Subject: Crop-spraying drone, 16 litres

Hello,

We make farm sprayers and want to add a battery-powered multirotor drone for contractors who treat small, wet or steep fields that a tractor can't reach. We expect to sell 2,000 a year.

It carries 16 litres (16 kg) of spray and puts out at least 4 L/min through tips to ISO 10625. We want 10 minutes in the air while a full tank empties. It must hold its height over sloping ground by itself. Full thrust should be at least 1.8 times the loaded weight. If one motor stops with the tank full, there must still be enough lift to land.

Two people lift it, so it may weigh 28 kg at most with battery and empty tank. It takes off from a 3 m square trailer deck. For the road, one person packs it without tools into 1.35 x 0.75 x 0.90 m. It must also stand safely on a 15 degree slope, full or empty.

It has to use the battery our customers already own: 44.4 V, 22 Ah, 6 kg, 198 x 102 mm in plan and about 310 mm tall with its handle. The battery hangs by a head 212 mm wide, and its socket faces down under a lip on one broad side. Battery and tank must come out by hand in the field.

The drone works in spray mist and dust, and is rinsed with a garden hose every evening. Crop chemicals will get on everything.

The works cost, without battery, should stay under 3,000 euro. Our tool budget is tight, so a piece that repeats should come from one tool wherever it can. Final assembly is done by fitters at benches with hand tools.

Please send us a design with your reasons.

Kind regards,
Product manager, field sprayers

**Design reasoning**

## What 39 kg in the air asks for

I estimate 23 kg for the drone with its battery. With 16 kg of spray it takes off at 39 kg, or 383 N.

- **Hover:** 383 / 6 = 64 N per rotor, if there are six.
- **Full thrust:** 135 N per rotor gives 810 N, 2.1 times the weight.
- **One motor stopped:** the opposite rotor must idle to keep the drone level, so four carry it at 96 N each.
- **Arm root:** 135 N at 583 mm, the longest arm, is 79 N m.

## Rotors, body and folding

| Question | Chosen | Rejected, and why |
|---|---|---|
| Rotors | Six, 762 mm, on an 860 mm radius | Four: with one stopped, only two opposite rotors can carry the weight, and they can't keep the drone level. Eight at the same spacing: two more motors, controllers and arms, against the cost aim |
| Propeller | 762 mm | 610 mm: hover power rises by 762/610 = 1.25 and uses up most of the flight-time margin |
| Tank | In the middle | Behind the middle, where the battery is: 16 kg at 186 mm is a 29 N m trim that changes as it empties |
| Body | Two moulded trays on two beams | One moulding: about 800 mm long, needing a very large tool |
| Nose and tail arms | Fold down | Folded sideways, the lamp end reaches 476 mm from the middle; the packed half width is 375 mm |

The battery behind the tank leaves a steady trim of 6 kg x 9.81 x 0.186 m = 11 N m. Nose and tail rotors can balance it with a difference of about 6 N each way.

The side arms fold along the body, the front pair outside the rear pair. The rear hinges lean 8 degrees, which lifts those motors 80 mm as they fold past the front pair. Nose and tail arms swing 100 degrees down, and their lamps pass 32 mm above the floor (515 - 425 - 58).

## Carrying thrust into the body

Each arm is a carbon tube, 35 mm outside and 32 mm inside. Where the longest leaves its root, 135 N x 443 mm over a section modulus of 1,268 mm³ gives 47 MPa. The six tubes weigh 0.65 kg; the same size in aluminium would weigh 1.14 kg.

The root turns on an 8 mm pin in a die-cast socket. A hand collar on an M42 x 2 thread wedges root and socket together on a 5 degree cone. One socket casting serves all six arms, 12,000 a year from one tool.

Each socket is screwed between a tray and a die-cast yoke about 50 mm above the tray's floor. The rear side arms put 135 N x 666 mm = 90 N m into that pair, or 1.8 kN of tension in the floor and compression in the yoke.

The beams are 25 x 40 x 2 mm box. With all rotors at full thrust, the front three bend the body's middle with 135 x (860 + 430 + 430) = 232 N m, or 116 N m per beam. That is 45 MPa, and the bolt holes see about the same because the moment is lower there. Sleeves inside the beams let the M5 bolts clamp metal from head to nut.

## Motor and propeller

At 70% rotor efficiency a 64 N hover takes about 700 W at 2,960 rpm, or 2.3 N m.

| Case | Thrust | Torque needed | Motor gives |
|---|---|---|---|
| Hover, full tank | 64 N | 2.3 N m | 3.4 N m steady |
| One motor stopped | 96 N | 3.4 N m | 3.4 N m steady |
| Full thrust | 135 N | 4.8 N m | 6 N m for seconds |

A bought outrunner of 120 rpm/V drives each propeller directly, so there is no reducer. It makes 0.08 N m per ampere, so 6 N m takes 75 A from an 80 A controller. The shaft runs in two sealed 6901 bearings. The controller sits in a finned housing that also clamps the tube.

The blades fold on 8 mm pins between two plates. A blade pulls an estimated 2.2 kN at 4,300 rpm, which puts 14 MPa in the net section of its root.

## Liquid

The blown tank rests on the beams by its shoulders, and a ledge on each tray stops it fore and aft. Eight size 015 tips hang in pairs under the side motors. Each gives 0.59 L/min at 3 bar, so 4 L/min needs 3 x (0.5/0.59)² = 2.2 bar; the pump gives 3.5. A silicone root lets a hanger swing aside when it strikes something.

## Materials and processes

| Pieces | Material | Process | What it asks of the shape |
|---|---|---|---|
| Trays, latches, collars, hangers and mounts, blades, leg seats, tees, radar bracket, splitter case | PA6-GF30 | Moulded | Even walls, draft; side and leaning holes drilled later |
| Covers | ASA | Moulded | Notches open at the lower edge |
| Yokes, sockets, arm roots, pods, lids, clamp caps, motor bases, bells | Aluminium A380 | Die-cast; all but the lids drilled; some turned | Draft, cored corners, stock on fits |
| Side beams | 6063-T6 | Sawn, drilled | Constant section |
| Legs, skids, stay; crossbars | 6061-T6; 6061-T4 | Sawn; crossbars bent | Round tube, cross holes |
| Hub plates; pump bracket | 5052-H32 | Stamped; cut and bent | Flat blanks |
| Hub and bearing spacers; shaft | 6061-T6; stainless 303 | Sawn or turned; turned and ground | Simple bar shapes |
| Tank, necks; caps | HDPE; PP | Tank blown; necks and caps moulded and threaded | Rounded corners; threads on separate necks |
| Gaskets, cap seals | Foam | Die-cut | Flat rings |
| Liners, hose clips; soft roots; skid feet | TPU; silicone; EPDM | Moulded | Soft enough to push on |
| Lamp lenses | PC | Moulded | Draft |
| Avionics deck; boards | Phenolic laminate; FR4 | Routed; etched | Flat |

Motor kits, controllers, pump, tubes, radar, avionics, hoses and connectors are bought.

## Leads and hoses through the folds

Two pairs of 6 AWG leave the battery plug. One runs through the right beam to the front board; the other goes to a potted splitter beside the plug. Each board feeds three motors. A motor lead runs inside its tube, passes beside the fold pin and ends in a plug; the front three plugs go through 25 mm holes to their board. Hoses hang in loops at the folds.

A gasket closes the bay of the flight controller and front board. A radar under the rear crossbar measures the height over the ground.

## Building and servicing it

Fitters build the landing gear aside. They join trays, beams, sockets and yokes, then bolt the gear on. Finished arms go in on their pins, followed by hangers, pump and hoses, then the front board, avionics and covers. Tank and battery drop in from above under two quarter-turn latches. Propellers go on last. An arm comes off with its yoke in place.

## Check against the brief

- **16 L, 16 kg:** met: about 17 L below the filler mouths (2.1 in the foot, 10.2 up to the beams, 4.7 above).
- **4 L/min, ISO 10625 tips:** met on paper; line losses to be tested.
- **10 minutes:** hover takes about 110 A full and 50 A empty. 80% of 22 Ah at a mean of 80 A lasts 13 minutes; to be tested.
- **Holding height:** radar fitted; to be tested.
- **Thrust 1.8 times weight:** met, 2.1.
- **One motor stopped:** the lift is there, but with the battery's trim some motors need 3.6 N m until it lands, above their steady 3.4; how long they stand that is to be tested, or a stronger motor chosen. Control, above all of heading, is to be tested. The front yoke then sees an estimated 110 MPa, 0.7 of yield.
- **28 kg:** met by the 23 kg estimate; to be weighed.
- **3 m deck:** met, 2.48 x 2.25 m over the rotors.
- **Packed size:** met, about 1.12 x 0.61 x 0.76 m.
- **One person, no tools:** met, with six collars of eight turns each. Nothing on the drone keeps a parked rotor from turning, so loose foam holders for the road have to come with each drone; they aren't in the model yet.
- **15 degree slope:** met for tipping. Even with the centre of gravity at arm height and 50 mm off the middle, it tips at atan(208/515) = 22 degrees. Not sliding takes a grip of tan 15° = 0.27; the rubber feet have to prove it on wet grass and decking.
- **Customers' battery:** the bay is drawn to your sizes with 0.3 mm a side, but the fit isn't shown until real packs and their sockets are measured and the bay's ribs set to them. The protection against a short is missed. Its plug is the only isolator and there is no main fuse; I rely on the battery's protection board. If that board fails, a shorted lead can catch fire, so before release each 6 AWG pair must get a fuse right at the plug, rated to outlast full thrust, 180 A for seconds, because a blown fuse stops three motors. A bolted strip fuse with a lug at each end takes about 30 + 2 x 24 = 78 mm of lead, but the lead from plug to splitter is only 42 mm long. Plug, splitter and leads therefore have to be laid out anew to make room; the model doesn't have these fuses.
- **Tank and battery out by hand:** met, with two quarter-turn latches and a quick-release hose elbow.
- **Hose rinsing and chemicals:** to be tested. The flight controller, both power boards and the speed controllers are sealed in or potted, but the motors are open for cooling, so water and dust reach their windings. The stators are therefore bought with their windings sealed in resin; how warm they then run has to be tested. Solvents can crack the PC lenses and ASA covers; if soaked samples fail, these need another plastic.
- **3,000 euro:** not costed; quotes for parts and tools have to be summed before release. Six rotors instead of eight, one socket and one root for all arms, and sawn beams serve it.
- **Repeated pieces from one tool:** met except for the blades and hangers, which need two hands.
- **Hand tools at the bench:** met for screws and nuts only. Heat-set inserts, pressed shafts, soldering, potting and spin-welded necks need their own equipment, so those groups must reach the fitters finished.

design.py (build123d, millimetres) builds the pieces and their assembly, and ends with product, the parts list, where each made piece names the folder of its shop programs. Its other words: bodies: what moves as one, the first standing still; joins: how the copies of a body hold; joints: a tree, each at 0 in the pose drawn; stops: copies that meet at the end of a range; cables: drawn only; order: each copy with the way it comes from, and how far; show: about six seconds of the product at work; carries: the load of its use; yearly: how many are made in a year; spec: the ratings, loads, sizes and flows of such a product; drives: what moves each axis; tools: tool points with their payload; balances: it walks, flies, swims or balances. Part 1 of 4:

FILE: design.py
"""Six-rotor 16 L crop sprayer with folding arms. The nose points to +y; the skids stand on z = 0."""

import functools
import math

from build123d import *


# ---------------------------------------------------------------- layout
ARM_Z = 515  # arm axes above the floor; body pieces count their heights from here
ROTOR_CIRCLE = 860  # radius of the regular hexagon of motors
SWEEP = 10  # side arms, away from the cross axis
REAR_ARM, FRONT_ARM, CENTRE_ARM = 583, 519, 425  # fold pivot to motor
REAR_LEAN = 8  # the rear hinges lean, so that these arms fold up past the front pair
FOLD = 100
PROPELLER = 762
DRAFT, LEAST_DRAFT = 1.0, 0.6

# name, bearing of the motor, heading of the arm, length, roll of its hinge, sense from above, angle of the blades
ARMS = [
    ("rear right", -30, -SWEEP, REAR_ARM, REAR_LEAN, 1, 113),
    ("rear left", 210, 180 + SWEEP, REAR_ARM, 180 - REAR_LEAN, 1, 84),
    ("front right", 30, SWEEP, FRONT_ARM, 180, -1, -12),
    ("front left", 150, 180 - SWEEP, FRONT_ARM, 0, -1, 65),
    ("nose", 90, 90, CENTRE_ARM, -90, 1, 90),
    ("tail", -90, -90, CENTRE_ARM, -90, -1, 10),
]
FRONT_ARMS, REAR_ARMS = (2, 3, 4), (0, 1, 5)  # on each tray: the two side arms, then the middle one

# ---------------------------------------------------------------- trays and covers (+y away from the tank)
TRAY_HALF, TRAY_START, TRAY_TIP = 141, 105, 401
RIB_BOTTOM, FLOOR_UNDER, FLOOR_TOP, WALL_TOP = -36, -28, -25, 20
TRAY_WALL, TRAY_RIB = 3.0, 2.2
FLANK = 30.5  # side arm's axis to the outside of the walls beside its socket
WAIST_X, TIP_HALF = 121, 56
KNEE_X = 106  # the wall beside a socket turns here to meet the rim squarely
SWING_HALF = 25.5  # room for the nose or tail arm as it folds down
WING_X = 197
CROSS_WALL = 268
UNDER_RIBS_X, UNDER_RIBS_Y = (-101, -62, -24, 24, 62, 101), (126, 170, 215, 256, 292, 342, 372)
BAY_HALF, BAY_START, BAY_TOP = 108, 115, 45  # splash-proof avionics bay
GASKET_T, GASKET_SET, GASKET_W, LIP_T = 4, 2.7, 6, 3.2  # closed-cell foam under a lip of the cover
GROMMET_HOLE, GROMMET_Z, GROMMET_Y, GROMMET_X = 25, -10, 248, (-45, 0, 45)  # a motor's plug passes the hole
FLOOR_GROMMET, FLOOR_HOLE, TRUNK_Z = (-83, 236), 22, 1
MOTOR_LEAD, MAIN_LEAD, MAIN_PITCH, SIGNAL_LEAD, SIGNAL_SIDE, AERIAL_LEAD, AERIAL_SIDE = 8, 9, 10, 3, -8, 1.6, 8  # leads and their places in the grommets
PUMP_LEAD, COMMAND_LEAD, METER_LEAD, COMPASS_LEAD = (-3, -3, 4), (-5, 4, 2), (2, 5, 2.5), (0, -7, 2.5)  # place in a grommet, and diameter
RADAR_WAY, LAMP_WAY, CABLE_HOLE_D = (-83, 247), (-1, 303), 7  # leads leave the rear tray here
DRAINS = [(s * 42, 266) for s in (1, -1)] + [(0, 117)]  # in the rear tray's floor; the last in the pocket between the latches' posts
COVER_HALF, COVER_START, COVER_TIP, COVER_EDGE, COVER_WALL = 144, 99, 405, -23, 2.4
REAR_ROOF, REAR_CROWN, REAR_ROUND, COVER_CORNER = 58, 1800, 6, 8
REAR_SHOULDER, SHOULDER_ROUND = (191, 49), 17
FRONT_ROOF, FRONT_EAVE, FRONT_PITCH, NOSE_PITCH = 92, 28, 30, 21
INSERT_D, INSERT_L = 4, 6
BEAM_X, BEAM_W, BEAM_H, BEAM_WALL, BEAM_HALF = 125.5, 25, 40, 2, 215
BEAM_TOP = FLOOR_TOP + BEAM_H
BOLT_X, BOLT_SLEEVE, BOLT_SPIGOT = 120.5, 10, 2  # the beams' bolts clamp metal from head to nut: yoke, sleeve, the beam's lower wall, bush, washer
LANE_X, LANE_W, LINER_L, LINER_LIP = 130.7, 9.4, 8, 2.5  # the leads' lane beside the sleeves, and the liners of its mouths

# A yoke lies on the three sockets and the two beams at each end. It takes the thrust's moment in compression, the tray's floor in tension
FRONT_YOKE_Z, REAR_YOKE_Z, YOKE_T, YOKE_RIM, YOKE_GRIP = 22, 24.5, 3, 4, 5
YOKE_LEG, YOKE_START, YOKE_TIP, BEAM_BOLT_Z = 14.5, 113, 401, 21
YOKE_ROUND = 15  # the hollow corners of its outline
COVER_POSTS, POST_Z = [(s * BEAM_X, y) for s in (1, -1) for y in (122, 285)] + [(0, 372)], 35
LIMITER_D, KNURL = 8, 0.1  # bushes under the sockets' screws; a knurled bush is so much larger than its hole
LIMITER_HOLE = LIMITER_D - KNURL
WING_LOBE = 20  # the wing's floor runs round the outer bush of a front socket

# ---------------------------------------------------------------- arm fold (pivot at the origin, x along the arm, folding toward +y)
TUBE_D, TUBE_BORE = 35, 32
SOCKET_HALF, SOCKET_BACK, SOCKET_TAIL, SHOULDER, NOSE_END = 21, -22, -87.5, 24, 38
NOSE_D, NOSE_TAPER, COLLAR_AT = 42.2, 5, 26  # the collar's cone wedges on the nose, 2 short of the shoulder, and so takes up wear
LEAD_Y, LEAD_BEND = 9, 3 * MOTOR_LEAD
PIN_D, PIN_HOLE, PIN_THREAD = 8, 8.02, 6  # the shoulder screws on which arms and blades turn
PIN_BUSH_D, FOLD_BUSH_L, FOLD_FLANGE = 10, 5.5, (15, 1)
FOLDED_SEAT = 28  # pivot to the ears that the collar is screwed down on to lock a folded arm
CHEEK_GAP, STOP_X, CABLE_GAP = 16.2, -22, 6  # half widths at the rim; the wall that stops the folded arm
SOCKET_WEBS, WEB_HALF, SIDE_SCREW_Y, RIM_SCREW_Z = (-43, -83), 4.5, -8, 13.5
SOCKET_RIB = -63
NOSE_WEB, NOSE_ROUND = 4, 6  # webs in the fork's corners and fillets on the nose's edges tie the nose to the cheeks
CHEEK_END = SHOULDER + NOSE_ROUND
ANTENNA_AT = (-16, -13)
ROOT_D, ROOT_FLAT, LUG_R, LUG_GAP, FORK_END = 38, 14.85, 14, 10, 12
NOSE_SEAT = ROOT_D / 2 + 0.05  # radius of the root's bed in the nose
THREAD_D, THREAD_PITCH, THREAD_FROM, THREAD_TO = 42, 2, 43.5, 75  # M42 x 2
RING_BORE, RING_CORD, RING_GROOVE = 36, 3.5, 36  # a greased O-ring keeps the collar from shaking loose; the cone leaves it free but for the last three turns
SLEEVE_D, SLEEVE_END, SLEEVE_FLAT, TUBE_START, SLEEVE_BORE = 39, 140, 19.1, 78, 35.15
COLLAR_L, COLLAR_D, COLLAR_RIB_D, COLLAR_RIBS, COLLAR_TRAVEL = 50, 47, 50, 20, 16
COLLAR_THREAD, COLLAR_BORE, COLLAR_HOOP = (18, 34), NOSE_D, 48.8
TUBE_BOLTS = (COLLAR_AT + COLLAR_L + COLLAR_TRAVEL + 2.75, 120)  # the first one stops the collar
HOSE_CLIPS, HOSE_CLIP_W, HOSE_EYE = (144, 207), 5, -30  # from the pivot, and from the motor
HOSE_CLIP_END = HOSE_EYE - 6.2

# ---------------------------------------------------------------- power unit (origin where the motor's axis meets the tube's, x outward)
POD_IN, POD_OUT, POD_HALF, POD_FLOOR, POD_TOP, CAST_WALL = -68, 45, 28, 19, 41, 2.5
CLAMP_IN, CLAMP_OUT, CLAMP_HALF, CLAMP_GAP, TUBE_END = -45, 44, 20.4, 0.5, 14
CLAMP_SCREWS = [(x, s * 23) for x in (-35, 5) for s in (1, -1)]
MOTOR_SCREWS = [(s * 14, t * 23.8) for s in (1, -1) for t in (1, -1)]
CLAMP_SHELL, EAR_R, EAR_Z, KEEL_Z, KEEL_SCREWS = 3.5, 4.5, -9, -27, [(22, 0), (-22, 0)]
POD_PIN_X, POD_PIN_Z, POD_PIN_Y = -3, 4.5, 23  # a screw in each flank enters the tube, clocks the pod and keeps it on
PHASE_HOLE, BUSH_D, BUSH_BORE, PHASE_LEAD = (-25, 0), 11, 8.2, 3.6
POD_LAND = 12  # half width of the floor that draws the heat from the controller's transistors
LID_TOP, HUMP_END, HUMP_TOP = POD_TOP + CAST_WALL, -46.5, 56
BASE_D, BASE_TOP, POST_D, POST_TOP, STATOR_Z = 86, 46.5, 32, 72, 52
SHAFT_D, BEARING_D, BEARING_W, INNER_RING_D, BEARING_LAND = 12, 24, 6, 15.8, 21  # 6901
BEARINGS = (48, POST_TOP - BEARING_W)
STATOR_D, STACK, SLOTS, POLES = 81, 20, 36, 42
BELL_D, YOKE_BORE, YOKE_Z, YOKE_TOP, DECK, BELL_TOP, HUB_Z = 88, 85, 47.5, 76, 80.5, 84, 92
BELL_WINDOWS, SHAFT_HEAD, SHAFT_PRESS, PILOT_D = 8, (15, 2), 0.04, 8
HUB_SCREWS = [(s * 10, t * 7.5) for s in (1, -1) for t in (1, -1)]
PLATE_L, PLATE_W, PLATE_T, SPACER_L, SPACER_T = 88, 28, 3, 28, 10
BLADE_PIVOT, BLADE_ROOT, BLADE_T, BLADE_NECK, BLADE_FOLD = 31.5, 17, 6, 20, 92
EYE_D, EYE_T, BLADE_BUSH_D = 20, 9, 12  # a boss thickens the root round its bush; the net section bears 14 MPa at 4300 rpm
BLADE_Z = HUB_Z + PLATE_T + SPACER_T / 2
BLADE_TIP = PROPELLER / 2 - BLADE_PIVOT
# from the pivot: leading edge, trailing edge, pitch in degrees, thickness, rise
BLADE_ROWS = [(45, 17, -22, 13, 5.2, 0), (70, 20, -34, 19, 4.5, 0), (100, 21, -38, 18, 4.4, 0.5), (140, 20, -36, 14.5, 4.2, 1), (190, 18, -31, 11.5, 3.8, 2),
              (240, 15, -26, 9.5, 3.2, 3), (290, 12, -21, 8, 2.6, 4.5), (330, 8, -17, 7, 2.1, 6), (BLADE_TIP, 1, -13, 6.5, 1.6, 7)]
LENS_D, LENS_IN, LENS_OUT, LENS_TAB = 37, 35, 58, 35
LENS_BEAD, LED_CIRCLE = 6.5, 7.2  # a bead over each of the seven LEDs

# ---------------------------------------------------------------- spray hanger (same origin)
MOUNT_HALF, MOUNT_T, SOFT_TOP, SOFT_END, SOFT_BOLTS = 30, 3, -42, -80, (-51, -71)
TONGUE_W, TONGUE_T, TONGUE_L, SOFT_W, SOFT_T = 12, 4, 16, 20, 14  # tongues
STEM_W, HANGER_HALF, FORK_Z, BRANCH_H = 19, 7, -193, 17
NOZZLES, BOSS_TOP, BOSS_END, BOSS_D = (74, -180), -219, -249, 16
NOZZLE_ORIFICE = 0.8  # a flat-fan tip of ISO 10625 size 015
HANGER_TEE_Z, TEE_LUG, TEE_D, TEE_LEG = -183, -12, 14, 21

# ---------------------------------------------------------------- landing gear
SPLAY, TRACK, SKID_Z, LEG_Y = 18, 560, 13.5, 170
LEG_D, SKID_D, BAR_D, GEAR_WALL = 25, 20, 16, 1.5
SKID_HALF, FOOT_D, FOOT_L = 258, 27, 62
SEAT_T, SEAT_BOLTS, SEAT_DEPTH, SEAT_D = 4, (-27, 27), 48, 32
SEAT_UP = (ARM_Z + RIB_BOTTOM - SKID_Z) / math.cos(math.radians(SPLAY))  # along the leg, from the skid's axis
LEG_FROM, LEG_TO, LEG_BOLT = 10.5, SEAT_UP - 10, SEAT_UP - 34
BAR_UP, BAR_Z, BAR_BEND = 190, 178, 56
CLAMP_WALL, CLAMP_RUN, CLAMP_SPLIT, BRANCH_BOLT, BRANCH_L = 3, 17, 0.3, 14, 22  # tees; the last two count from the run's surface
STAY_X = -82
RADAR_X, RADAR_Z, RADAR_BOLTS, RADAR_SCREWS, RADAR_SCREW_Z = 24, 130, (-26, 30), (9, 31), 140

# ---------------------------------------------------------------- tank, battery, pump, avionics
TANK_HALF, TANK_SHOULDER, TANK_DEPTH, TANK_WALL, TANK_BLEND = 112, 138, 97, 3, 5
TANK_BOTTOM, TANK_KNEE, TANK_FOOT, TANK_TOP = -318, -245, 88, 138
CAP_SLOPE, CAP_AT, STUB_D, STUB_H, MOUTH_D = 30, (100, 123), 62, 7, 50
NECK_D, NECK_H = 62, 14.5
NECK_SKIRT, NECK_RUNOUT = 1.8, 2  # the filler necks are welded on
CAP_D, CAP_GRIP, CAP_H, CAP_WALL = 67, 35, 7.5, 2.4
CAP_THREAD, CAP_PITCH, CAP_PLUG, CAP_RELIEF, RELIEF_D, CAP_STOCK = 56, 3, 15.5, 4.5, 52, 0.4  # M56 x 3; its relief groove keeps the seal
SEAL_D, SEAL_BORE, SEAL_T, SEAL_SET = 64, 51.6, 3, 2.1
VENT_AT, VENT_D = (13, 0), 6
TANK_STOP, TANK_STOP_HALF = 95.7, 86  # a ledge of each tray stops the tank's belly fore and aft
BATTERY_W, BATTERY_D, BATTERY_Y, BATTERY_BOTTOM, BATTERY_SEAT, BATTERY_TOP = 198, 102, 186, -211, 30, 68
PLUG_Y, PLUG_TOP, PLUG_SCREWS = 253, 38, (-14, 14)
GUIDE_GAP, GUIDES_X, GUIDES_Y = 0.3, (-70, 70), (-35, 35)  # ribs in the bay guide the battery
PLUG_BLADE, PLUG_PLAY, PLUG_LEAD_IN = (17, 4), 0.8, 2.5  # half sizes; the socket has more play than the ribs leave, so that it takes no side load
# Two turn latches stand between tank and battery. One wing lies on the battery's head, the other in a pocket of the tank
LATCHES, LATCH_Z, LATCH_TURN = [(s * 82, 119.5) for s in (1, -1)], BATTERY_TOP + 0.3, 90
LATCH_REACH, LATCH_W, LATCH_T, LATCH_BEVEL, LATCH_HUB, LATCH_DISC = 33, 14, 4, 1, 11.3, 22
LATCH_POST, LATCH_FIN, LATCH_PIN, LATCH_INSERT = 16, 4, (6, 12, 5), (6, 10)  # the pin: its shoulder, length and thread
POCKET_HALF, POCKET_Z, POCKET_DEPTH = 33, (67.4, 92), 11.5
PUMP_AT, PUMP_TOP, PUMP_H, PUMP_D = (-103, 236), -47, 123, 52
PUMP_FOOT, PUMP_SCREWS, BRACKET_T = 29, [(y, z) for y in (-16, 16) for z in (-30, -90)], 3
BRACKET_SCREWS = [(-48, PUMP_AT[1] - 11), (-48, PUMP_AT[1] + 11)]
FRONT_TEES = [(12, 305, 0), (78, 305, 180)]  # place and heading
REAR_TEE = (-118, 116, 180)  # between tank and battery
METER_AT = (-43, 305)
BOARD_Y, BOARD_L, BOARD_W, BOARD_T, BOARD_Z, BOARD_HOLE, LEAD_HOLE = 178, 160, 100, 2.0, -19, 3.2, 5.8
BOARD_POSTS = [(s * 73, t * 43) for s in (1, -1) for t in (1, -1)]
BOARD_SCREWS = [(-22.5, 43), (22.5, 43)]
STANDOFF, DECK_T, DECK_L, DECK_W, DECK_CORNER, DECK_HOLE = 40, 2, 164, 118, 8, 3.4
DECK_Z = BOARD_Z + BOARD_T + STANDOFF
DECK_SLOTS, DECK_SLOT = [(-36, 2), (36, 2)], (30, 11)
BOARD_LEADS, STUD_W, STUD_H, LUG_PALM, LUG_L = [(64, -10), (46, -10)], 13, 7.5, 2, 24  # terminals for the plus and the minus lead's lug
PUMP_PLUG, AVIONICS_PLUG, THROTTLE_PLUG = (-30, 12), (24, 2), (-22.5, 28)
PLUG_W, PLUG_H, PLUG_L, PLUG_BACK, PLUG_PITCH, PLUG_PIN = 21, 10, 40, 5, 10.9, 3.8  # a motor's connector; on edge it passes the socket's channel
BOARD_PINS = [(x, 32, 0) for x in GROMMET_X]  # the motors' plugs: place of the pins, and turn
SPLITTER_Y, SPLITTER_L, SPLITTER_W, SPLITTER_Z = 294, 100, 40, -6  # the board that feeds the three rear motors
CASE_WALL, CASE_FLOOR, CASE_RIM, CASE_GAP = 2, -4, 5, 0.8  # it lies potted in a case; heights from the board's underside
SPLITTER_SCREWS = [(s * 58, -14) for s in (1, -1)]
SPLITTER_PINS = [(-38, 2, 90 - SWEEP), (38, 2, SWEEP - 90), (0, 6, 0)]
SPLITTER_LEADS, LOOM_PADS, LAMP_PADS = [(-19, -4), (19, -4)], (0, -16), (-1, -11)

ADD, CUT, KEEP = Mode.ADD, Mode.SUBTRACT, Mode.INTERSECT
ALONG_X, ALONG_Y = Plane.YZ, Plane.ZX


def sin(degrees):
    return math.sin(math.radians(degrees))


def cos(degrees):
    return math.cos(math.radians(degrees))


def tan(degrees):
    return math.tan(math.radians(degrees))


# ================================================================ sketches and features
def outline(points, radius=0):
    with BuildSketch() as sketch:
        Polygon(*points, align=None)
        if radius:
            fillet(sketch.vertices(), radius)
    return sketch.face()


def oblong(x0, x1, y0, y1, radius=0):
    return outline([(x0, y0), (x1, y0), (x1, y1), (x0, y1)], radius)


def both_sides(half):
    return [*half, *((-x, y) for x, y in reversed(half))]


def inset(points, by):
    """An anticlockwise polygon with every side moved inward."""
    moved = []
    for before, corner, after in zip(points[-1:] + points, points, points[1:] + points[:1]):
        a, b = ((Vector(q) - Vector(p)).normalized().rotate(Axis.Z, 90) for p, q in ((before, corner), (corner, after)))
        moved.append(tuple(Vector(corner) + (a + b) * (by / (1 + a.dot(b))))[:2])
    return moved


def pad(faces, start, end, draft=0, on=Plane.XY, mode=ADD):
    """Extrudes sketches from start to end along the plane's normal; with draft they narrow toward the end."""
    solids, height = [], (0, 0, abs(end - start))
    for face in faces if isinstance(faces, list) else [faces]:
        solid = Solid.extrude_taper(face, height, draft) if draft else Solid.extrude(face, height)
        solids.append(on.offset(start).location * (solid if solid.center().Z * (end - start) > 0 else solid.mirror(Plane.XY)))
    add(solids, mode=mode)


def pegs(places, start, end, d, draft=0, on=Plane.XY, mode=ADD):
    """Round bosses, or holes, of diameter d at the start."""
    length, solids = abs(end - start), []
    for u, v in places:
        foot = Plane(on.from_local_coords((u, v, start)), on.x_dir, on.z_dir * math.copysign(1, end - start))
        solids.append(Solid.make_cone(d / 2, d / 2 - length * tan(draft), length, foot) if draft else Solid.make_cylinder(d / 2, length, foot))
    add(solids, mode=mode)


def strip(p, q, width):
    side = (Vector(q) - Vector(p)).normalized().rotate(Axis.Z, 90) * (width / 2)
    return outline([tuple(v)[:2] for v in (Vector(p) - side, Vector(q) - side, Vector(q) + side, Vector(p) + side)])


def turned(profile, on=Plane.XY, mode=ADD):
    """Revolves (radius, height) points about the plane's normal."""
    add(on.location * Solid.revolve(Plane.XZ.location * outline(profile), 360, Axis.Z), mode=mode)


def hexagon(across_flats):
    return outline([(across_flats / math.sqrt(3) * cos(a), across_flats / math.sqrt(3) * sin(a)) for a in range(0, 360, 60)])


def hole(at, along, d, depth, **more):
    return {"at": list(at), "along": list(along), "d": d, "depth": depth, **more}


def drilled(holes):
    """Jig-drilled holes, with the drill's point; a tapped length stands at the thread's major diameter."""
    for h in holes:
        r, depth = h.get("ream", h["d"]) / 2, h["depth"]
        mouth = [(h["tap"] / 2, -0.5), (h["tap"] / 2, h["tap_depth"]), (r, h["tap_depth"])] if "tap" in h else [(r, -0.5)]
        if "countersink" in h:
            mouth = [(h["countersink"] / 2 + 0.5, -0.5), (r, h["countersink"] / 2 - r)]
        drill, half_angle = h["d"] / 2, h.get("angle", 118) / 2
        step = [(r, depth)] if "ream" in h else []
        point = [*step, (drill, depth), (0, depth + drill * cos(half_angle) / sin(half_angle))]
        turned([(0, -0.5), *mouth, *point], Plane(h["at"], z_dir=h["along"]), CUT)


def spot(place, *point):
    return tuple(round(v, 3) for v in (place * Pos(*point)).position)


def way(place, *direction):
    return tuple(round(v, 5) for v in (place * Pos(*direction)).position - place.position)


# ================================================================ where things stand
BODY = Pos(0, 0, ARM_Z)
FRONT, REAR = BODY, BODY * Rot(0, 0, 180)
FLIP = Rot(180, 0, 0)
MOTORS = [BODY * Pos(ROTOR_CIRCLE * cos(a[1]), ROTOR_CIRCLE * sin(a[1])) * Rot(0, 0, a[2]) for a in ARMS]
LEVELS = [m * Pos(-a[3], 0, 0) for m, a in zip(MOTORS, ARMS)]
FOLDS = [p * Rot(a[4], 0, 0) for p, a in zip(LEVELS, ARMS)]
UPRIGHT = [f * FLIP if a[4] > 90 else f for f, a in zip(FOLDS, ARMS)]  # bolt heads on top
ROTORS = [m * Rot(0, 0, a[6] - a[2]) for m, a in zip(MOTORS, ARMS)]
BLADES = [[r * Rot(0, 0, turn) * Pos(BLADE_PIVOT, 0, BLADE_Z) for turn in (0, 180)] for r in ROTORS]
HANGERS, HANGER_HANDS = MOTORS[:4], (1, -1, -1, 1)  # the hand is the side of the hoses, toward the body
SOCKET_SCREWS = [[f * Pos(x, SIDE_SCREW_Y) * (FLIP if a[4] < 90 else Pos()) * Pos(0, 0, -FLOOR_UNDER) for x in SOCKET_WEBS] for f, a in zip(FOLDS[:4], ARMS)]
SOCKET_SCREWS += [[f * Pos(x, -FLOOR_UNDER, s * RIM_SCREW_Z) * Rot(-90, 0, 0) for x in SOCKET_WEBS for s in (1, -1)] for f in FOLDS[4:]]
YOKE_SCREWS = [[f * Pos(x, SIDE_SCREW_Y) * (FLIP if a[4] > 90 else Pos()) * Pos(0, 0, SOCKET_HALF + YOKE_GRIP) for x in SOCKET_WEBS] for f, a in zip(FOLDS[:4], ARMS)]
YOKE_SCREWS += [[f * Pos(x, SOCKET_BACK - YOKE_GRIP, s * RIM_SCREW_Z) * Rot(90, 0, 0) for x in SOCKET_WEBS for s in (1, -1)] for f in FOLDS[4:]]
SIDES = [Rot(0, 0, turn) * Pos(TRACK / 2, 0, SKID_Z) * Rot(0, -SPLAY, 0) for turn in (0, 180)]
LEGS = [side * Pos(0, y, 0) for side in SIDES for y in (-LEG_Y, LEG_Y)]
SEAT_X = TRACK / 2 - SEAT_UP * sin(SPLAY)
BEAM_BOLTS = [(s * BOLT_X, LEG_Y + y) for s in (1, -1) for y in SEAT_BOLTS]  # on each tray
SEATS = [Rot(0, 0, turn) * BODY * Pos(SEAT_X, y, RIB_BOTTOM) * Rot(0, -SPLAY, 0) for turn in (0, 180) for y in (-LEG_Y, LEG_Y)]
MOUTHS = [BODY * Rot(0, 0, turn) * Pos(CAP_AT[0], 0, CAP_AT[1]) * Rot(0, CAP_SLOPE, 0) * Pos(0, 0, STUB_H) for turn in (0, 180)]
NECKS = [*MOUTHS, BODY * Pos(0, 0, TANK_BOTTOM - STUB_H) * FLIP]  # a third, like neck takes the outlet


def side_y(x):
    """The axis of a side arm, seen from above."""
    return ROTOR_CIRCLE * sin(30) - (ROTOR_CIRCLE * cos(30) - abs(x)) * tan(SWEEP)


# ================================================================ trays, beams, yokes and covers
def tray_rim(wings):
    wing = [(TRAY_HALF, side_y(TRAY_HALF) - FLANK), (WING_X - 2, side_y(WING_X - 2) - FLANK), (WING_X - 5, side_y(WING_X - 5) + FLANK)] if wings else [(TRAY_HALF, side_y(TRAY_HALF) + FLANK)]
    return both_sides([(TRAY_HALF, TRAY_START), *wing, (WAIST_X, side_y(WAIST_X) + FLANK), (TIP_HALF, TRAY_TIP)])


def ring_wall(points, start, end, thick):
    """A closed wall inside the polygon, drafted on both faces from the start."""
    lean = abs(end - start) * tan(LEAST_DRAFT)
    with BuildPart() as wall:
        pad(outline(points), start, end, LEAST_DRAFT)
        pad(outline(inset(points, thick - lean)), end, start, LEAST_DRAFT, mode=CUT)
    return wall.part


def box_points(half, y0, y1):
    return both_sides([(half, y0), (half, y1)])


def under_ribs(keep_clear=None):
    """The grid of ribs under the floor, with its rim."""
    rim = tray_rim(False)
    with BuildPart() as grid:
        pad([strip((x, 0), (x, TRAY_TIP), TRAY_RIB) for x in UNDER_RIBS_X] + [strip((-TRAY_HALF, y), (TRAY_HALF, y), TRAY_RIB) for y in UNDER_RIBS_Y], FLOOR_UNDER, RIB_BOTTOM, DRAFT)
        pad(outline(inset(rim, 1)), FLOOR_UNDER, RIB_BOTTOM, mode=KEEP)
        if keep_clear:
            pad(keep_clear, FLOOR_UNDER, RIB_BOTTOM, mode=CUT)
        add(ring_wall(rim, FLOOR_UNDER, RIB_BOTTOM, 2.4))
    return grid.part


def in_tray(place, tray):
    return tray.inverse() * place


def tee_screw(x, y, heading):
    return x - TEE_LUG * sin(heading), y + TEE_LUG * cos(heading)


def screw_bosses(places, screw, depth=9):
    """Blind bosses under the floor for thread-forming screws from below."""
    pegs(places, FLOOR_UNDER, RIB_BOTTOM, 2.4 * screw, DRAFT)
    if RIB_BOTTOM + depth + 2 > FLOOR_TOP:
        pegs(places, FLOOR_TOP, RIB_BOTTOM + depth + 2.5, 1.8 * screw, DRAFT)
    pegs(places, RIB_BOTTOM, RIB_BOTTOM + depth, round(0.8 * screw, 1), mode=CUT)


def insert_posts(places, top):
    """Hollow posts on the floor, each with the hole for a threaded insert."""
    pegs(places, FLOOR_TOP, top, 10.4, LEAST_DRAFT)
    pegs(places, FLOOR_UNDER, top - INSERT_L - 4, 5.6, LEAST_DRAFT, mode=CUT)
    pegs(places, top, top - INSERT_L - 1.5, INSERT_D, mode=CUT)


def tray_shell(wings, tray, arms):
    """What both trays have: floor, walls, the tank's stop, and the seats of three sockets and two beams."""
    rim = tray_rim(wings)
    pad(outline(rim), FLOOR_UNDER, FLOOR_TOP)
    add(ring_wall(rim, FLOOR_TOP, WALL_TOP, TRAY_WALL - 0.1))
    walls = []
    for s in (1, -1):
        beside = lambda x, side: (s * x, side_y(x) + side * (FLANK - TRAY_WALL / 2 - 0.2))
        centre = s * (SWING_HALF + TRAY_WALL / 2)
        knee = beside(KNEE_X, 1)
        pegs([knee], FLOOR_TOP, WALL_TOP, TRAY_WALL + 0.4, LEAST_DRAFT)
        walls += [(knee, beside(SWING_HALF + 1, 1)), (knee, (knee[0] + s * 6.8, knee[1] + 8.8)), ((centre, side_y(SWING_HALF) + FLANK - 3.5), (centre, TRAY_TIP - 1)),
                  (beside(TRAY_HALF - 1, -1), beside(97, -1)), ((s * 98, side_y(97) - FLANK + 3), (s * 98, CROSS_WALL - 1))]
    walls += [((s * (TRAY_HALF - 1), CROSS_WALL - 1.7), (s * (BAY_HALF - 1 if wings else 96.5), CROSS_WALL - 1.7)) for s in (1, -1)]
    pad([strip(p, q, TRAY_WALL) for p, q in walls], FLOOR_TOP, WALL_TOP, LEAST_DRAFT)
    # ways for the beams and the sockets through the walls
    pad([oblong(s * (BEAM_X - BEAM_W / 2 - 0.8), s * (BEAM_X + BEAM_W / 2 + 0.7), TRAY_START - 2, TRAY_START + 6) for s in (1, -1)], WALL_TOP + 1, FLOOR_TOP, LEAST_DRAFT, mode=CUT)
    pad(oblong(-SOCKET_HALF - 1.2, SOCKET_HALF + 1.2, TRAY_TIP - 6, TRAY_TIP + 3), WALL_TOP + 1, FLOOR_TOP, LEAST_DRAFT, mode=CUT)
    for k in arms[:2]:
        level, fold = in_tray(LEVELS[k], tray), in_tray(UPRIGHT[k], tray)
        pad(oblong(SOCKET_WEBS[0] - 8, 0, -26.6, 26.6), WALL_TOP + 1, FLOOR_TOP, LEAST_DRAFT, Plane(level), CUT)
        with BuildPart() as seat:
            pad([oblong(x - 1.4, x + 1.4, -20, 20) for x in SOCKET_WEBS], FLOOR_TOP, FLOOR_TOP + 9, DRAFT, Plane(level))
            pegs([spot(in_tray(s, tray), 0, 0, -4)[:2] for s in SOCKET_SCREWS[k]], FLOOR_TOP, FLOOR_TOP + 9, 13, DRAFT)
            split(bisect_by=Plane(fold).offset(-SOCKET_HALF), keep=Keep.BOTTOM)
        add(seat.part)
    centre = [spot(in_tray(s, tray), 0, 0, 0)[:2] for s in SOCKET_SCREWS[arms[2]]]
    pegs(centre, FLOOR_TOP, -SOCKET_HALF, 12.5, DRAFT)
    pegs(centre, FLOOR_UNDER, -SOCKET_HALF, LIMITER_HOLE, mode=CUT)
    pegs(BEAM_BOLTS, FLOOR_UNDER, RIB_BOTTOM, BOLT_SLEEVE + 7, DRAFT)
    pegs(BEAM_BOLTS, RIB_BOTTOM, FLOOR_TOP, BOLT_SLEEVE - KNURL, mode=CUT)
    # the tank's stop: a ledge with a lead-in, on a skirt and ribs
    pad(outline([(TANK_STOP, FLOOR_UNDER), (TRAY_START + 1, FLOOR_UNDER), (TRAY_START + 1, FLOOR_TOP), (TANK_STOP + 2.5, FLOOR_TOP)]), -TANK_STOP_HALF, TANK_STOP_HALF, on=ALONG_X)
    ribs = [strip((x, TANK_STOP + 1), (x, TRAY_START + 1.5), TRAY_RIB) for x in range(-80, 81, 32)]
    pad([oblong(-TANK_STOP_HALF, TANK_STOP_HALF, TANK_STOP, TANK_STOP + TRAY_WALL), *ribs], FLOOR_UNDER, RIB_BOTTOM, DRAFT)


REAR_TRAY_HOLES = [hole(spot(in_tray(s, REAR), 0, 0, 0), way(in_tray(s, REAR), 0, 0, -1), LIMITER_HOLE, 8) for k in (0, 1) for s in SOCKET_SCREWS[k]]
FRONT_TRAY_HOLES = [hole((x, CROSS_WALL, GROMMET_Z), (0, -1, 0), GROMMET_HOLE, 4.5) for x in GROMMET_X]
FRONT_TRAY_HOLES += [hole((s * TRAY_HALF, GROMMET_Y, TRUNK_Z), (-s, 0, 0), GROMMET_HOLE, TRAY_HALF - BAY_HALF + 4.5) for s in (1, -1)]  # through the outer wall too
BATTERY_BAY = box_points(BATTERY_W / 2 + 4, BATTERY_Y - BATTERY_D / 2 - 4, BATTERY_Y + BATTERY_D / 2 + 4)
AVIONICS_BAY = box_points(BAY_HALF, BAY_START, CROSS_WALL)


def battery_guides():
    """Upright ribs on the bay's four walls, each with a lead-in at the rim."""
    for turn, half, places in ((0, BATTERY_D / 2, GUIDES_X), (180, BATTERY_D / 2, GUIDES_X), (90, BATTERY_W / 2, GUIDES_Y), (270, BATTERY_W / 2, GUIDES_Y)):
        rib = outline([(half + GUIDE_GAP, RIB_BOTTOM), (half + 2, RIB_BOTTOM), (half + 2, BATTERY_SEAT), (half + GUIDE_GAP, BATTERY_SEAT - 5)])
        for u in places:
            pad(rib, u - 1.5, u + 1.5, on=Plane(Pos(0, BATTERY_Y) * Rot(0, 0, turn) * ALONG_X.location))


def latch_posts():
    """Hollow, tied to the walls on both sides, with two fins that stop the latch."""
    bay = BATTERY_BAY[0][1]
    pegs(LATCHES, FLOOR_TOP, LATCH_Z, LATCH_POST, LEAST_DRAFT)
    pad([strip((x - LATCH_DISC / 2, y), (x + LATCH_DISC / 2, y), LATCH_FIN) for x, y in LATCHES], FLOOR_TOP, LATCH_Z - 0.5, LEAST_DRAFT)
    pad([strip((x, TRAY_START + 1), (x, bay + 2), TRAY_WALL) for x, _ in LATCHES], FLOOR_TOP, WALL_TOP - 1, LEAST_DRAFT)
    pegs(LATCHES, FLOOR_UNDER, LATCH_Z - LATCH_INSERT[1] - 4, LATCH_POST - 2 * TRAY_WALL, LEAST_DRAFT, mode=CUT)
    pegs(LATCHES, LATCH_Z, LATCH_Z - LATCH_INSERT[1] - 1.5, LATCH_INSERT[0], mode=CUT)


def make_rear_tray(machined=True):
    with BuildPart() as tray:
        tray_shell(False, REAR, REAR_ARMS)
        add(under_ribs(outline(inset(BATTERY_BAY, 1))))
        add([ring_wall(BATTERY_BAY, FLOOR_TOP, BATTERY_SEAT, 3.2), ring_wall(BATTERY_BAY, FLOOR_UNDER, RIB_BOTTOM, 3.2)])
        pad(outline(inset(BATTERY_BAY, 3.2)), FLOOR_UNDER, FLOOR_TOP, mode=CUT)
        for screw in (in_tray(s, REAR) for k in (0, 1) for s in SOCKET_SCREWS[k]):
            with BuildPart():  # a leaning seat for the screw's head
                pegs([spot(screw, 0, 0, 0)[:2]], FLOOR_UNDER, FLOOR_UNDER - 3, 13, DRAFT)
                split(bisect_by=Plane(screw), keep=Keep.BOTTOM)
            pegs([spot(screw, 0, 0, -3.5)[:2]], RIB_BOTTOM, 0, 6, mode=CUT)
        screw_bosses([tee_screw(*REAR_TEE)], 2.9)
        battery_guides()
        latch_posts()
        under_case = SPLITTER_Z + CASE_FLOOR - CASE_WALL
        insert_posts([(x, SPLITTER_Y + y) for x, y in SPLITTER_SCREWS], under_case)
        pad(strip((-40, SPLITTER_Y + 17), (40, SPLITTER_Y + 17), TRAY_RIB), FLOOR_TOP, under_case, DRAFT)
        pegs([(x, PLUG_Y - 3.5) for x in PLUG_SCREWS], FLOOR_UNDER, FLOOR_TOP, 3.4, mode=CUT)
        pegs([RADAR_WAY, LAMP_WAY, *DRAINS], FLOOR_UNDER, FLOOR_TOP, CABLE_HOLE_D, mode=CUT)
        if machined:
            drilled(REAR_TRAY_HOLES)
    return tray.part


def make_front_tray(machined=True):
    with BuildPart() as tray:
        tray_shell(True, FRONT, FRONT_ARMS)
        add([under_ribs(), ring_wall(AVIONICS_BAY, FLOOR_TOP, BAY_TOP, 3.5)])
        pegs([spot(in_tray(SOCKET_SCREWS[k][0], FRONT), 0, 0, 0)[:2] for k in (2, 3)], FLOOR_UNDER, FLOOR_TOP, WING_LOBE, DRAFT)
        pegs([spot(in_tray(s, FRONT), 0, 0, 0)[:2] for k in (2, 3) for s in SOCKET_SCREWS[k]], FLOOR_UNDER, -SOCKET_HALF, LIMITER_HOLE, mode=CUT)
        board = [(x, BOARD_Y + y) for x, y in BOARD_POSTS + BOARD_SCREWS]
        pegs(board, FLOOR_TOP, BOARD_Z, 8.4, DRAFT)
        pegs(board, BOARD_Z, BOARD_Z - INSERT_L - 1, INSERT_D, mode=CUT)
        screw_bosses([tee_screw(*t) for t in FRONT_TEES] + [tee_screw(*METER_AT, 0)], 2.9)
        screw_bosses(BRACKET_SCREWS, 4.2, 11)
        pegs([FLOOR_GROMMET], FLOOR_UNDER, FLOOR_TOP, FLOOR_HOLE, mode=CUT)
        if machined:
            drilled(FRONT_TRAY_HOLES)
    return tray.part


BEAMS = [side * Pos(BEAM_X, 0, FLOOR_TOP + BEAM_H / 2) for side in (FRONT, REAR)]
BEAM_HOLES = [hole((BOLT_X - BEAM_X, s * LEG_Y + y, t * BEAM_H / 2), (0, 0, -t), d, BEAM_WALL + 1) for t, d in ((1, BOLT_SLEEVE + 0.1), (-1, 5.2)) for s in (1, -1) for y in SEAT_BOLTS]


def make_side_beam():
    with BuildPart() as beam:
        pad(oblong(-BEAM_H / 2, BEAM_H / 2, -BEAM_W / 2, BEAM_W / 2), -BEAM_HALF, BEAM_HALF, on=ALONG_Y)
        pad(oblong(BEAM_WALL - BEAM_H / 2, BEAM_H / 2 - BEAM_WALL, BEAM_WALL - BEAM_W / 2, BEAM_W / 2 - BEAM_WALL), -BEAM_HALF, BEAM_HALF, on=ALONG_Y, mode=CUT)
        drilled(BEAM_HOLES)
    return beam.part


def make_beam_liner():
    """A soft plug for the beam's end, at z = 0. Its lip covers the sawn edge, and its window keeps the leads off wall and sleeves"""
    x, y, lane = BEAM_W / 2 - BEAM_WALL + 0.1, BEAM_H / 2 - BEAM_WALL + 0.1, LANE_X - BEAM_X
    with BuildPart() as liner:
        pad(oblong(-x, x, -y, y, 1), 0, -LINER_L, DRAFT)
        pad([oblong(2 - x, lane - LANE_W / 2 - 2, 2 - y, y - 2, 1), oblong(lane - LANE_W / 2, x + 1, 2 - y, y - 2)], -LINER_L, 0, DRAFT, mode=CUT)
        pad(oblong(-BEAM_W / 2, BEAM_W / 2, -BEAM_H / 2, BEAM_H / 2, 1), 0, LINER_LIP, DRAFT)
        pad(oblong(lane - LANE_W / 2, lane + LANE_W / 2, 2.2 - y, y - 2.2, 3), 0, LINER_LIP, -10, mode=CUT)
    return liner.part


def yoke_holes(front):
    tray, arms = (FRONT, FRONT_ARMS) if front else (REAR, REAR_ARMS)
    heads = [in_tray(s, tray) for k in arms for s in YOKE_SCREWS[k]]
    screws = [hole(spot(h, 0, 0, 0), way(h, 0, 0, -1), 5.3, YOKE_GRIP + 1) for h in heads]
    bolts = [hole((x, y, BEAM_BOLT_Z), (0, 0, -1), 5.3, BEAM_BOLT_Z - BEAM_TOP - 1) for x, y in BEAM_BOLTS]
    return screws + bolts + [hole((x, y, POST_Z), (0, 0, -1), 2.5, 8.5, tap=3, tap_depth=7) for x, y in COVER_POSTS]


def yoke_outline(plan, by=0):
    """The plan, moved inward, with its hollow corners rounded."""
    points = inset(plan, by)
    hollow = [q for p, q, r in zip(points[-1:] + points, points, points[1:] + points[:1]) if (Vector(q) - Vector(p)).cross(Vector(r) - Vector(q)).Z < 0]
    with BuildSketch() as sketch:
        Polygon(*points, align=None)
        fillet([sketch.vertices().sort_by_distance(corner)[0] for corner in hollow], YOKE_ROUND + by)
    return sketch.face()


def make_yoke(front, machined=True):
    """A rimmed plate: a leg on each beam, and a cross member on the sockets that leaves the boards open from above."""
    tray, arms, under = (FRONT, FRONT_ARMS, FRONT_YOKE_Z) if front else (REAR, REAR_ARMS, REAR_YOKE_Z)
    top, inner, outer = under + YOKE_T, BEAM_X - YOKE_LEG, BEAM_X + YOKE_LEG
    wing = [(outer, 298), (WING_X - 2, 316), (WING_X - 2, 350), (WING_X - 7, 355)] if front else [(outer, 344)]
    plan = both_sides([(80, 305), (inner, 274), (inner, YOKE_START), (outer, YOKE_START), *wing, (WAIST_X - 3, 345), (SOCKET_HALF + 2, YOKE_TIP)])
    heads = {k: [in_tray(s, tray) for s in YOKE_SCREWS[k]] for k in arms}
    with BuildPart() as yoke:
        pad(yoke_outline(plan), top, under, 2)
        pad(yoke_outline(plan), top, top + YOKE_RIM, 2)
        pad(yoke_outline(plan, 2.4), top + YOKE_RIM, top, 3, mode=CUT)
        if front:  # the rim runs out under the cover's eaves
            for s in (1, -1):
                pad(outline([(s * 160, top + YOKE_RIM + 1), (s * 182, top), (s * 200, top), (s * 200, top + YOKE_RIM + 1)]), 0, -YOKE_TIP, on=Plane.XZ, mode=CUT)
        else:
            pegs([spot(head, 0, 0, 0)[:2] for head in heads[arms[2]]], under, -SOCKET_BACK, 12, 3)
        for k in arms[:2]:
            with BuildPart():  # bars that lie across the socket's webs
                pad([oblong(x - 4.5, x + 4.5, -17, 17, 2) for x in SOCKET_WEBS], under, SOCKET_HALF - 4, 2, Plane(in_tray(LEVELS[k], tray)))
                if front:
                    pad(outline(inset(plan, 0.4)), under, 0, 2, mode=KEEP)
                else:
                    pegs([spot(head, 0, 0, 0)[:2] for head in heads[k]], under, SOCKET_HALF - 4, 15, 2)
                split(bisect_by=Plane(in_tray(UPRIGHT[k], tray)).offset(SOCKET_HALF), keep=Keep.TOP)
        for head in (head for k in arms for head in heads[k]):
            x, y, z = spot(head, 0, 0, 0)
            if front:
                pegs([(x, y)], top, z, 9.8, 3)
            else:
                with BuildPart(mode=CUT):  # a sunk seat that leans with its socket
                    pegs([(x, y)], top, under - 2, 10.8, 2)
                    split(bisect_by=Plane(head), keep=Keep.TOP)
        # feet that span each beam from wall to wall
        pegs(BEAM_BOLTS, under, BEAM_TOP, 16, 2)
        pad([strip((x, y), (math.copysign(BEAM_X + BEAM_W / 2, x), y), 3.6) for x, y in BEAM_BOLTS], under, BEAM_TOP, 2)
        pegs(BEAM_BOLTS, top, BEAM_BOLT_Z, 10, 3, mode=CUT)
        pegs(BEAM_BOLTS, BEAM_TOP, BEAM_TOP + BOLT_SPIGOT, BOLT_SLEEVE + 0.2, 2, mode=CUT)  # the sleeves are the yoke's dowels
        pegs(COVER_POSTS, top, POST_Z, 7, 1.5)
        if machined:
            drilled(yoke_holes(front))
    return yoke.part


def cover_rim(front):
    beside = lambda x, side: (x, side_y(x) + side * (FLANK + 3.2))
    wing = [beside(COVER_HALF, -1), beside(WING_X + 4.5, -1), beside(WING_X + 1, 1)] if front else [(COVER_HALF, side_y(COVER_HALF) - 27), (196, side_y(196) - 27), beside(186, 1)]
    return both_sides([(COVER_HALF, COVER_START), *wing, beside(WAIST_X + 1, 1), (TIP_HALF + 1, COVER_TIP)])


def roof(x, y, z, heading, slope):
    """A plane through the point that falls by slope toward the heading."""
    return Plane((x, y, z), z_dir=(sin(slope) * cos(heading), sin(slope) * sin(heading), cos(slope)))


@functools.cache
def cover_body(front, wall=0.0):
    """The outside of a cover or, with a wall, the room under it."""
    with BuildPart() as body:
        pad(outline(inset(cover_rim(front), wall), COVER_CORNER - wall), COVER_EDGE, (FRONT_ROOF if front else REAR_ROOF + 5) - wall, LEAST_DRAFT)
        if front:
            facets = [roof(0, COVER_TIP, FRONT_EAVE + 4, 90, NOSE_PITCH)]
            facets += [roof(s * (WING_X + 4.5), 0, FRONT_EAVE, 90 - 90 * s, FRONT_PITCH) for s in (1, -1)]
            facets += [roof(s * 150, 372, FRONT_EAVE + 5, 90 - 35 * s, 26) for s in (1, -1)]
            for facet in facets:
                split(bisect_by=facet.offset(-wall), keep=Keep.BOTTOM)
        else:
            with BuildSketch(Plane.XZ):
                Rectangle(3 * WING_X, 4 * REAR_ROOF)
                with Locations((0, REAR_ROOF - REAR_CROWN)):
                    Circle(REAR_CROWN - wall, mode=KEEP)
            extrude(amount=-COVER_TIP - 5, mode=KEEP)
            fillet(body.faces().sort_by(Axis.Z)[-1].edges(), REAR_ROUND - wall)
            end_view = both_sides([(REAR_SHOULDER[0], -100), REAR_SHOULDER, (60, 75)])
            pad(outline(inset(end_view, wall), SHOULDER_ROUND - wall), 0, -COVER_TIP - 5, on=Plane.XZ, mode=KEEP)
    return body.part


def cover_notches(front, mode):
    """Open at the lower edge: for the beams, the sockets, and the sweep of the rear arms."""
    low = COVER_EDGE - 1
    pad([oblong(s * (BEAM_X - BEAM_W / 2 - 2), s * (BEAM_X + BEAM_W / 2 + 2), COVER_START - 3, COVER_START + 6) for s in (1, -1)], low, BEAM_TOP + 1, DRAFT, mode=mode)
    pad(oblong(-SWING_HALF - 0.5, SWING_HALF + 0.5, COVER_TIP - 8, COVER_TIP + 3, 2), low, SOCKET_HALF + 1, DRAFT, mode=mode)
    for k in (2, 3) if front else (0, 1):
        level, toward_tank = Plane(in_tray(LEVELS[k], FRONT if front else REAR)), HANGER_HANDS[k]
        gap = oblong(-42, -20, -24, 24) if front else oblong(-40, 40, -27 * toward_tank, 40 * toward_tank)
        pad(gap, low, SOCKET_HALF + (1 if front else 12), DRAFT, level, mode)


def cover_wells(front):
    """Wells that take the screws down to the yoke's posts, all outside the gasket."""
    with BuildPart() as wells:
        pegs(COVER_POSTS, POST_Z, FRONT_ROOF, 11.6, -LEAST_DRAFT)
        add(cover_body(front, COVER_WALL / 2), mode=KEEP)
    add(wells.part)
    pegs(COVER_POSTS, POST_Z + 2, FRONT_ROOF + 1, 8, -LEAST_DRAFT, mode=CUT)
    pegs(COVER_POSTS, POST_Z, POST_Z + 2, 3.6, mode=CUT)


def battery_opening(mode):
    """With the holes for the latches' posts."""
    half, y0, y1 = BATTERY_W / 2 + 9, BATTERY_Y - BATTERY_D / 2 - 1.5, BATTERY_Y + BATTERY_D / 2 + 1.5
    pad(outline(both_sides([(half, y0), (half, y1), (32, y1), (32, CROSS_WALL)]), 4), REAR_ROOF + 1, REAR_ROOF - 9, 2, mode=mode)
    pad([oblong(x - LATCH_DISC / 2, x + LATCH_DISC / 2, y - LATCH_POST / 2, y + LATCH_POST / 2, 7) for x, y in LATCHES], REAR_ROOF + 1, REAR_ROOF - 9, 2, mode=mode)


def make_rear_cover():
    with BuildPart() as cover:
        add(cover_body(False))
        add(cover_body(False, COVER_WALL), mode=CUT)
        cover_notches(False, CUT)
        cover_wells(False)
        battery_opening(CUT)
    return cover.part


SEAL_LINE = inset(AVIONICS_BAY, 1.75)
GASKET_RIMS = [(inset(SEAL_LINE, -GASKET_W / 2), 3), (inset(SEAL_LINE, GASKET_W / 2), 1)]


def make_front_cover():
    with BuildPart() as lip:
        add(ring_wall(inset(SEAL_LINE, -LIP_T / 2), FRONT_ROOF, BAY_TOP + GASKET_SET, LIP_T))
        add(cover_body(True, COVER_WALL / 2), mode=KEEP)
    lip = lip.part
    with BuildPart() as cover:
        add(cover_body(True))
        add(cover_body(True, COVER_WALL), mode=CUT)
        cover_notches(True, CUT)
        add(lip)
        cover_wells(True)
    return cover.part


def make_bay_gasket():
    with BuildPart() as gasket:
        pad(outline(*GASKET_RIMS[0]), 0, GASKET_T)
        pad(outline(*GASKET_RIMS[1]), 0, GASKET_T, mode=CUT)
    return gasket.part

def make_latch():
    """A quarter turn frees tank and battery. Its bevelled wings pass over them only when both are home"""
    fin = LATCH_FIN / 2 - (LATCH_Z - 0.5 - FLOOR_TOP) * tan(LEAST_DRAFT)
    with BuildSketch() as lug:
        Circle(LATCH_DISC / 2 - 0.4)
        Circle(LATCH_POST / 2 - 0.5, mode=CUT)
        add(oblong(fin, LATCH_DISC, fin, LATCH_DISC), mode=KEEP)
    with BuildPart() as latch:
        pad(oblong(-LATCH_W / 2, LATCH_W / 2, -LATCH_REACH, LATCH_REACH, 6), LATCH_BEVEL, 0, 55)
        pad(oblong(-LATCH_W / 2, LATCH_W / 2, -LATCH_REACH, LATCH_REACH, 6), LATCH_BEVEL, LATCH_T, DRAFT)
        for end in (0, LATCH_T):
            pegs([(0, 0)], LATCH_BEVEL, end, LATCH_DISC, DRAFT)
        pegs([(0, 0)], LATCH_T, LATCH_HUB, LATCH_W - 0.5, DRAFT)
        pad(strip((0, 2 - LATCH_REACH), (0, LATCH_REACH - 2), 3.6), LATCH_T, LATCH_HUB + 5, DRAFT)  # the grip
        pegs([(0, 0)], LATCH_HUB, LATCH_HUB + 5, LATCH_W + 1, -20, mode=CUT)
        pad(lug.face(), 0, -5, DRAFT)  # runs between the post's fins
        pegs([(0, 0)], 0, LATCH_HUB, LATCH_PIN[0] + 0.2, -LEAST_DRAFT, mode=CUT)
    return latch.part


# ================================================================ tank
def rounded_hull(facets, radius):
    """The body inside facets (a point, a normal), each repeated in all four quarters, with its edges rounded, and swollen by the blend."""
    with BuildPart() as core:
        Box(1000, 1000, 1000)
        for (x, y, z), (u, v, w) in facets:
            for s, t in {(s if u else 1, t if v else 1) for s in (1, -1) for t in (1, -1)}:
                split(bisect_by=Plane((s * x, t * y, z), z_dir=(s * u, t * v, w)).offset(-radius), keep=Keep.BOTTOM)
        offset(amount=radius + TANK_BLEND, kind=Kind.ARC)
    return core.part


def tank_body(wall=0):
    """Shrinking the swollen body back leaves a blend in every hollow corner."""
    lean, rise = tan(DRAFT), (TANK_HALF - TANK_FOOT) / (TANK_BOTTOM - TANK_KNEE)
    belly = [((TANK_HALF, 0, 0), (1, lean, 0)), ((0, TANK_DEPTH - 2, 0), (0, 1, 0)), ((0, 0, BEAM_TOP + 50), (0, 0, 1)), ((0, 0, TANK_BOTTOM), (0, lean, -1)),
             ((TANK_HALF, 0, TANK_KNEE), (1, lean, rise)), ((0, TANK_DEPTH - 2, TANK_KNEE), (0, 1, rise)), ((TANK_HALF, 0, FLOOR_TOP), (1, lean, TANK_BLEND / BEAM_H))]
    head = [((TANK_SHOULDER, 0, 0), (1, lean, 0)), ((0, TANK_DEPTH, 0), (0, 1, 0)), ((0, 0, BEAM_TOP), (0, 0, -1)), ((0, 0, TANK_TOP), (0, lean, 1)),
            ((CAP_AT[0], 0, CAP_AT[1]), (sin(CAP_SLOPE), lean, cos(CAP_SLOPE))), ((0, TANK_DEPTH, TANK_TOP - 24), (0, sin(30), cos(30)))]
    with BuildPart() as body:
        add([rounded_hull(belly, 22), rounded_hull(head, 10)])
        for neck in NECKS:
            pegs([(0, 0)], -25, TANK_BLEND, STUB_D + 2 * TANK_BLEND, on=Plane(in_tray(neck, BODY)))
    blended = offset(body.part, -TANK_BLEND - wall, kind=Kind.ARC)
    face, floor = TANK_DEPTH - wall, TANK_DEPTH - POCKET_DEPTH - wall
    with BuildPart() as body:
        add(blended)
        pad([oblong(x - POCKET_HALF - wall, x + POCKET_HALF + wall, POCKET_Z[0] - wall, POCKET_Z[1] + wall, 5 + wall) for x, _ in LATCHES], face, floor, 2, ACROSS, CUT)  # for the latches
        rear, floors = (body.faces().filter_by(Plane.XZ).filter_by_position(Axis.Y, -y - 0.1, -y + 0.1) for y in (face, floor))
        mouths, corners = [edge for wire in rear[0].inner_wires() for edge in wire.edges()], floors.edges()
        fillet(mouths, TANK_WALL + 1 - wall)
        fillet(corners, 1.5 + wall)
    return body.part


TANK_HOLES = [hole(spot(in_tray(m, BODY), 0, 0, 0), way(m, 0, 0, -1), MOUTH_D, TANK_WALL + 2, angle=180) for m in NECKS]


def make_tank():
    """Holds 16 L with room to spare below its two mouths."""
    outside, inside = tank_body(), tank_body(TANK_WALL)
    with BuildPart() as tank:
        add(outside)
        add(inside, mode=CUT)
        drilled(TANK_HOLES)
    return tank.part


NECK_MINOR, SKIRT_D = CAP_THREAD - 1.083 * CAP_PITCH, STUB_D + 4.5


def make_filler_neck(machined=True):
    """Welded on a stub of the tank, where its skirt centres it; the weld's face is z = 0."""
    r, skirt = CAP_THREAD / 2, SKIRT_D / 2
    bore = [(r + 0.1, NECK_H), (r, NECK_H - 0.1), (r, NECK_RUNOUT)] if machined else [(NECK_MINOR / 2 - 0.3, NECK_H), (NECK_MINOR / 2 - 0.1, NECK_RUNOUT)]
    with BuildPart() as neck:
        turned([(STUB_D / 2 + 0.3, -NECK_SKIRT), (skirt, -NECK_SKIRT), (skirt - 0.05, NECK_RUNOUT), (NECK_D / 2, NECK_RUNOUT), (NECK_D / 2 - 0.2, NECK_H), *bore,
                (r + 0.2, NECK_RUNOUT), (r + 0.25, 0), (STUB_D / 2 + 0.25, 0)])
    return neck.part


PLUG_PROFILE = [(RELIEF_D / 2, -CAP_PLUG), (CAP_THREAD / 2, 1.5 - CAP_PLUG), (CAP_THREAD / 2, -CAP_RELIEF - 2), (RELIEF_D / 2, -CAP_RELIEF), (RELIEF_D / 2, 0)]
PLUG_BORE = RELIEF_D - 2 * CAP_WALL


def make_tank_cap(machined=True):
    """A threaded plug under a dished head with a bar to turn it by."""
    outside = PLUG_PROFILE if machined else [(CAP_THREAD / 2 + CAP_STOCK - 0.2, -CAP_PLUG), (CAP_THREAD / 2 + CAP_STOCK, 0)]
    with BuildPart() as cap:
        pegs([(0, 0)], 0, CAP_H, CAP_D, DRAFT)
        pad([strip((32 * cos(a), 32 * sin(a)), (CAP_GRIP * cos(a), CAP_GRIP * sin(a)), 4) for a in range(0, 360, 30)], 0, CAP_H - 1.5, 1.5)
        pegs([(0, 0)], CAP_H, CAP_WALL, CAP_D - 2 * CAP_WALL, DRAFT, mode=CUT)
        pad(strip((0, 1 - CAP_D / 2), (0, CAP_D / 2 - 1), 3), CAP_WALL, CAP_H, DRAFT)
        turned([*outside, (PLUG_BORE / 2 - 0.25, 0), (PLUG_BORE / 2, -CAP_PLUG)])
        pegs([VENT_AT], 0, CAP_WALL, VENT_D, mode=CUT)
    return cap.part


def make_cap_seal():
    with BuildPart() as seal:
        turned([(SEAL_BORE / 2, 0), (SEAL_D / 2, 0), (SEAL_D / 2, SEAL_T), (SEAL_BORE / 2, SEAL_T)])
    return seal.part


# ================================================================ boards, avionics deck and pump bracket
def plug_pins(x, y, turn):
    return [(x + s * PLUG_PITCH / 2 * cos(turn), y + s * PLUG_PITCH / 2 * sin(turn)) for s in (1, -1)]


def plug_place(x, y, turn):
    return Pos(x, y, BOARD_T) * Rot(0, 0, turn) * Pos(0, -PLUG_BACK, 0)


def bare_board(length, width, plugs, leads):
    pad(oblong(-length / 2, length / 2, -width / 2, width / 2), 0, BOARD_T)
    pegs([pin for plug in plugs for pin in plug_pins(*plug)], 0, BOARD_T, PLUG_PIN, mode=CUT)
    pegs(leads, 0, BOARD_T, LEAD_HOLE, mode=CUT)


def make_distribution_board():
    with BuildPart() as board:
        bare_board(BOARD_L, BOARD_W, BOARD_PINS, BOARD_LEADS)
        pegs(BOARD_POSTS + BOARD_SCREWS, 0, BOARD_T, BOARD_HOLE, mode=CUT)
    return board.part


def make_splitter_board():
    with BuildPart() as board:
        bare_board(SPLITTER_L, SPLITTER_W, SPLITTER_PINS, SPLITTER_LEADS)
    return board.part


CASE_PEGS, SOLDER_MASK = [(s * 30, t * 15) for s in (1, -1) for t in (1, -1)], 0.05


def case_plan(wall=0):
    x, y = SPLITTER_L / 2 + CASE_GAP + wall, SPLITTER_W / 2 + CASE_GAP + wall
    return oblong(-x, x, -y, y, 1 + wall)


def plug_ways(play):
    for pins in SPLITTER_PINS:
        pad(oblong(-PLUG_W / 2 - play, PLUG_W / 2 + play, 0, PLUG_L), 0, PLUG_H, on=Plane(plug_place(*pins)), mode=CUT)


def make_splitter_case():
    """A cup with two ears. The board lies on its pegs, and the three sockets close the notches in its rim"""
    under = CASE_FLOOR - CASE_WALL
    with BuildPart() as case:
        pad(case_plan(CASE_WALL), under, CASE_RIM, DRAFT)
        pad([oblong(x - 9, x + 5, y - 6, y + 6, 3) if x > 0 else oblong(x - 5, x + 9, y - 6, y + 6, 3) for x, y in SPLITTER_SCREWS], under, CASE_FLOOR, DRAFT)
        pad(case_plan(), CASE_RIM, CASE_FLOOR, DRAFT, mode=CUT)
        pegs(CASE_PEGS, CASE_FLOOR, 0, 3, DRAFT)
        pegs(SPLITTER_SCREWS, under, CASE_FLOOR, 3.4, mode=CUT)
        plug_ways(0.15)
    return case.part
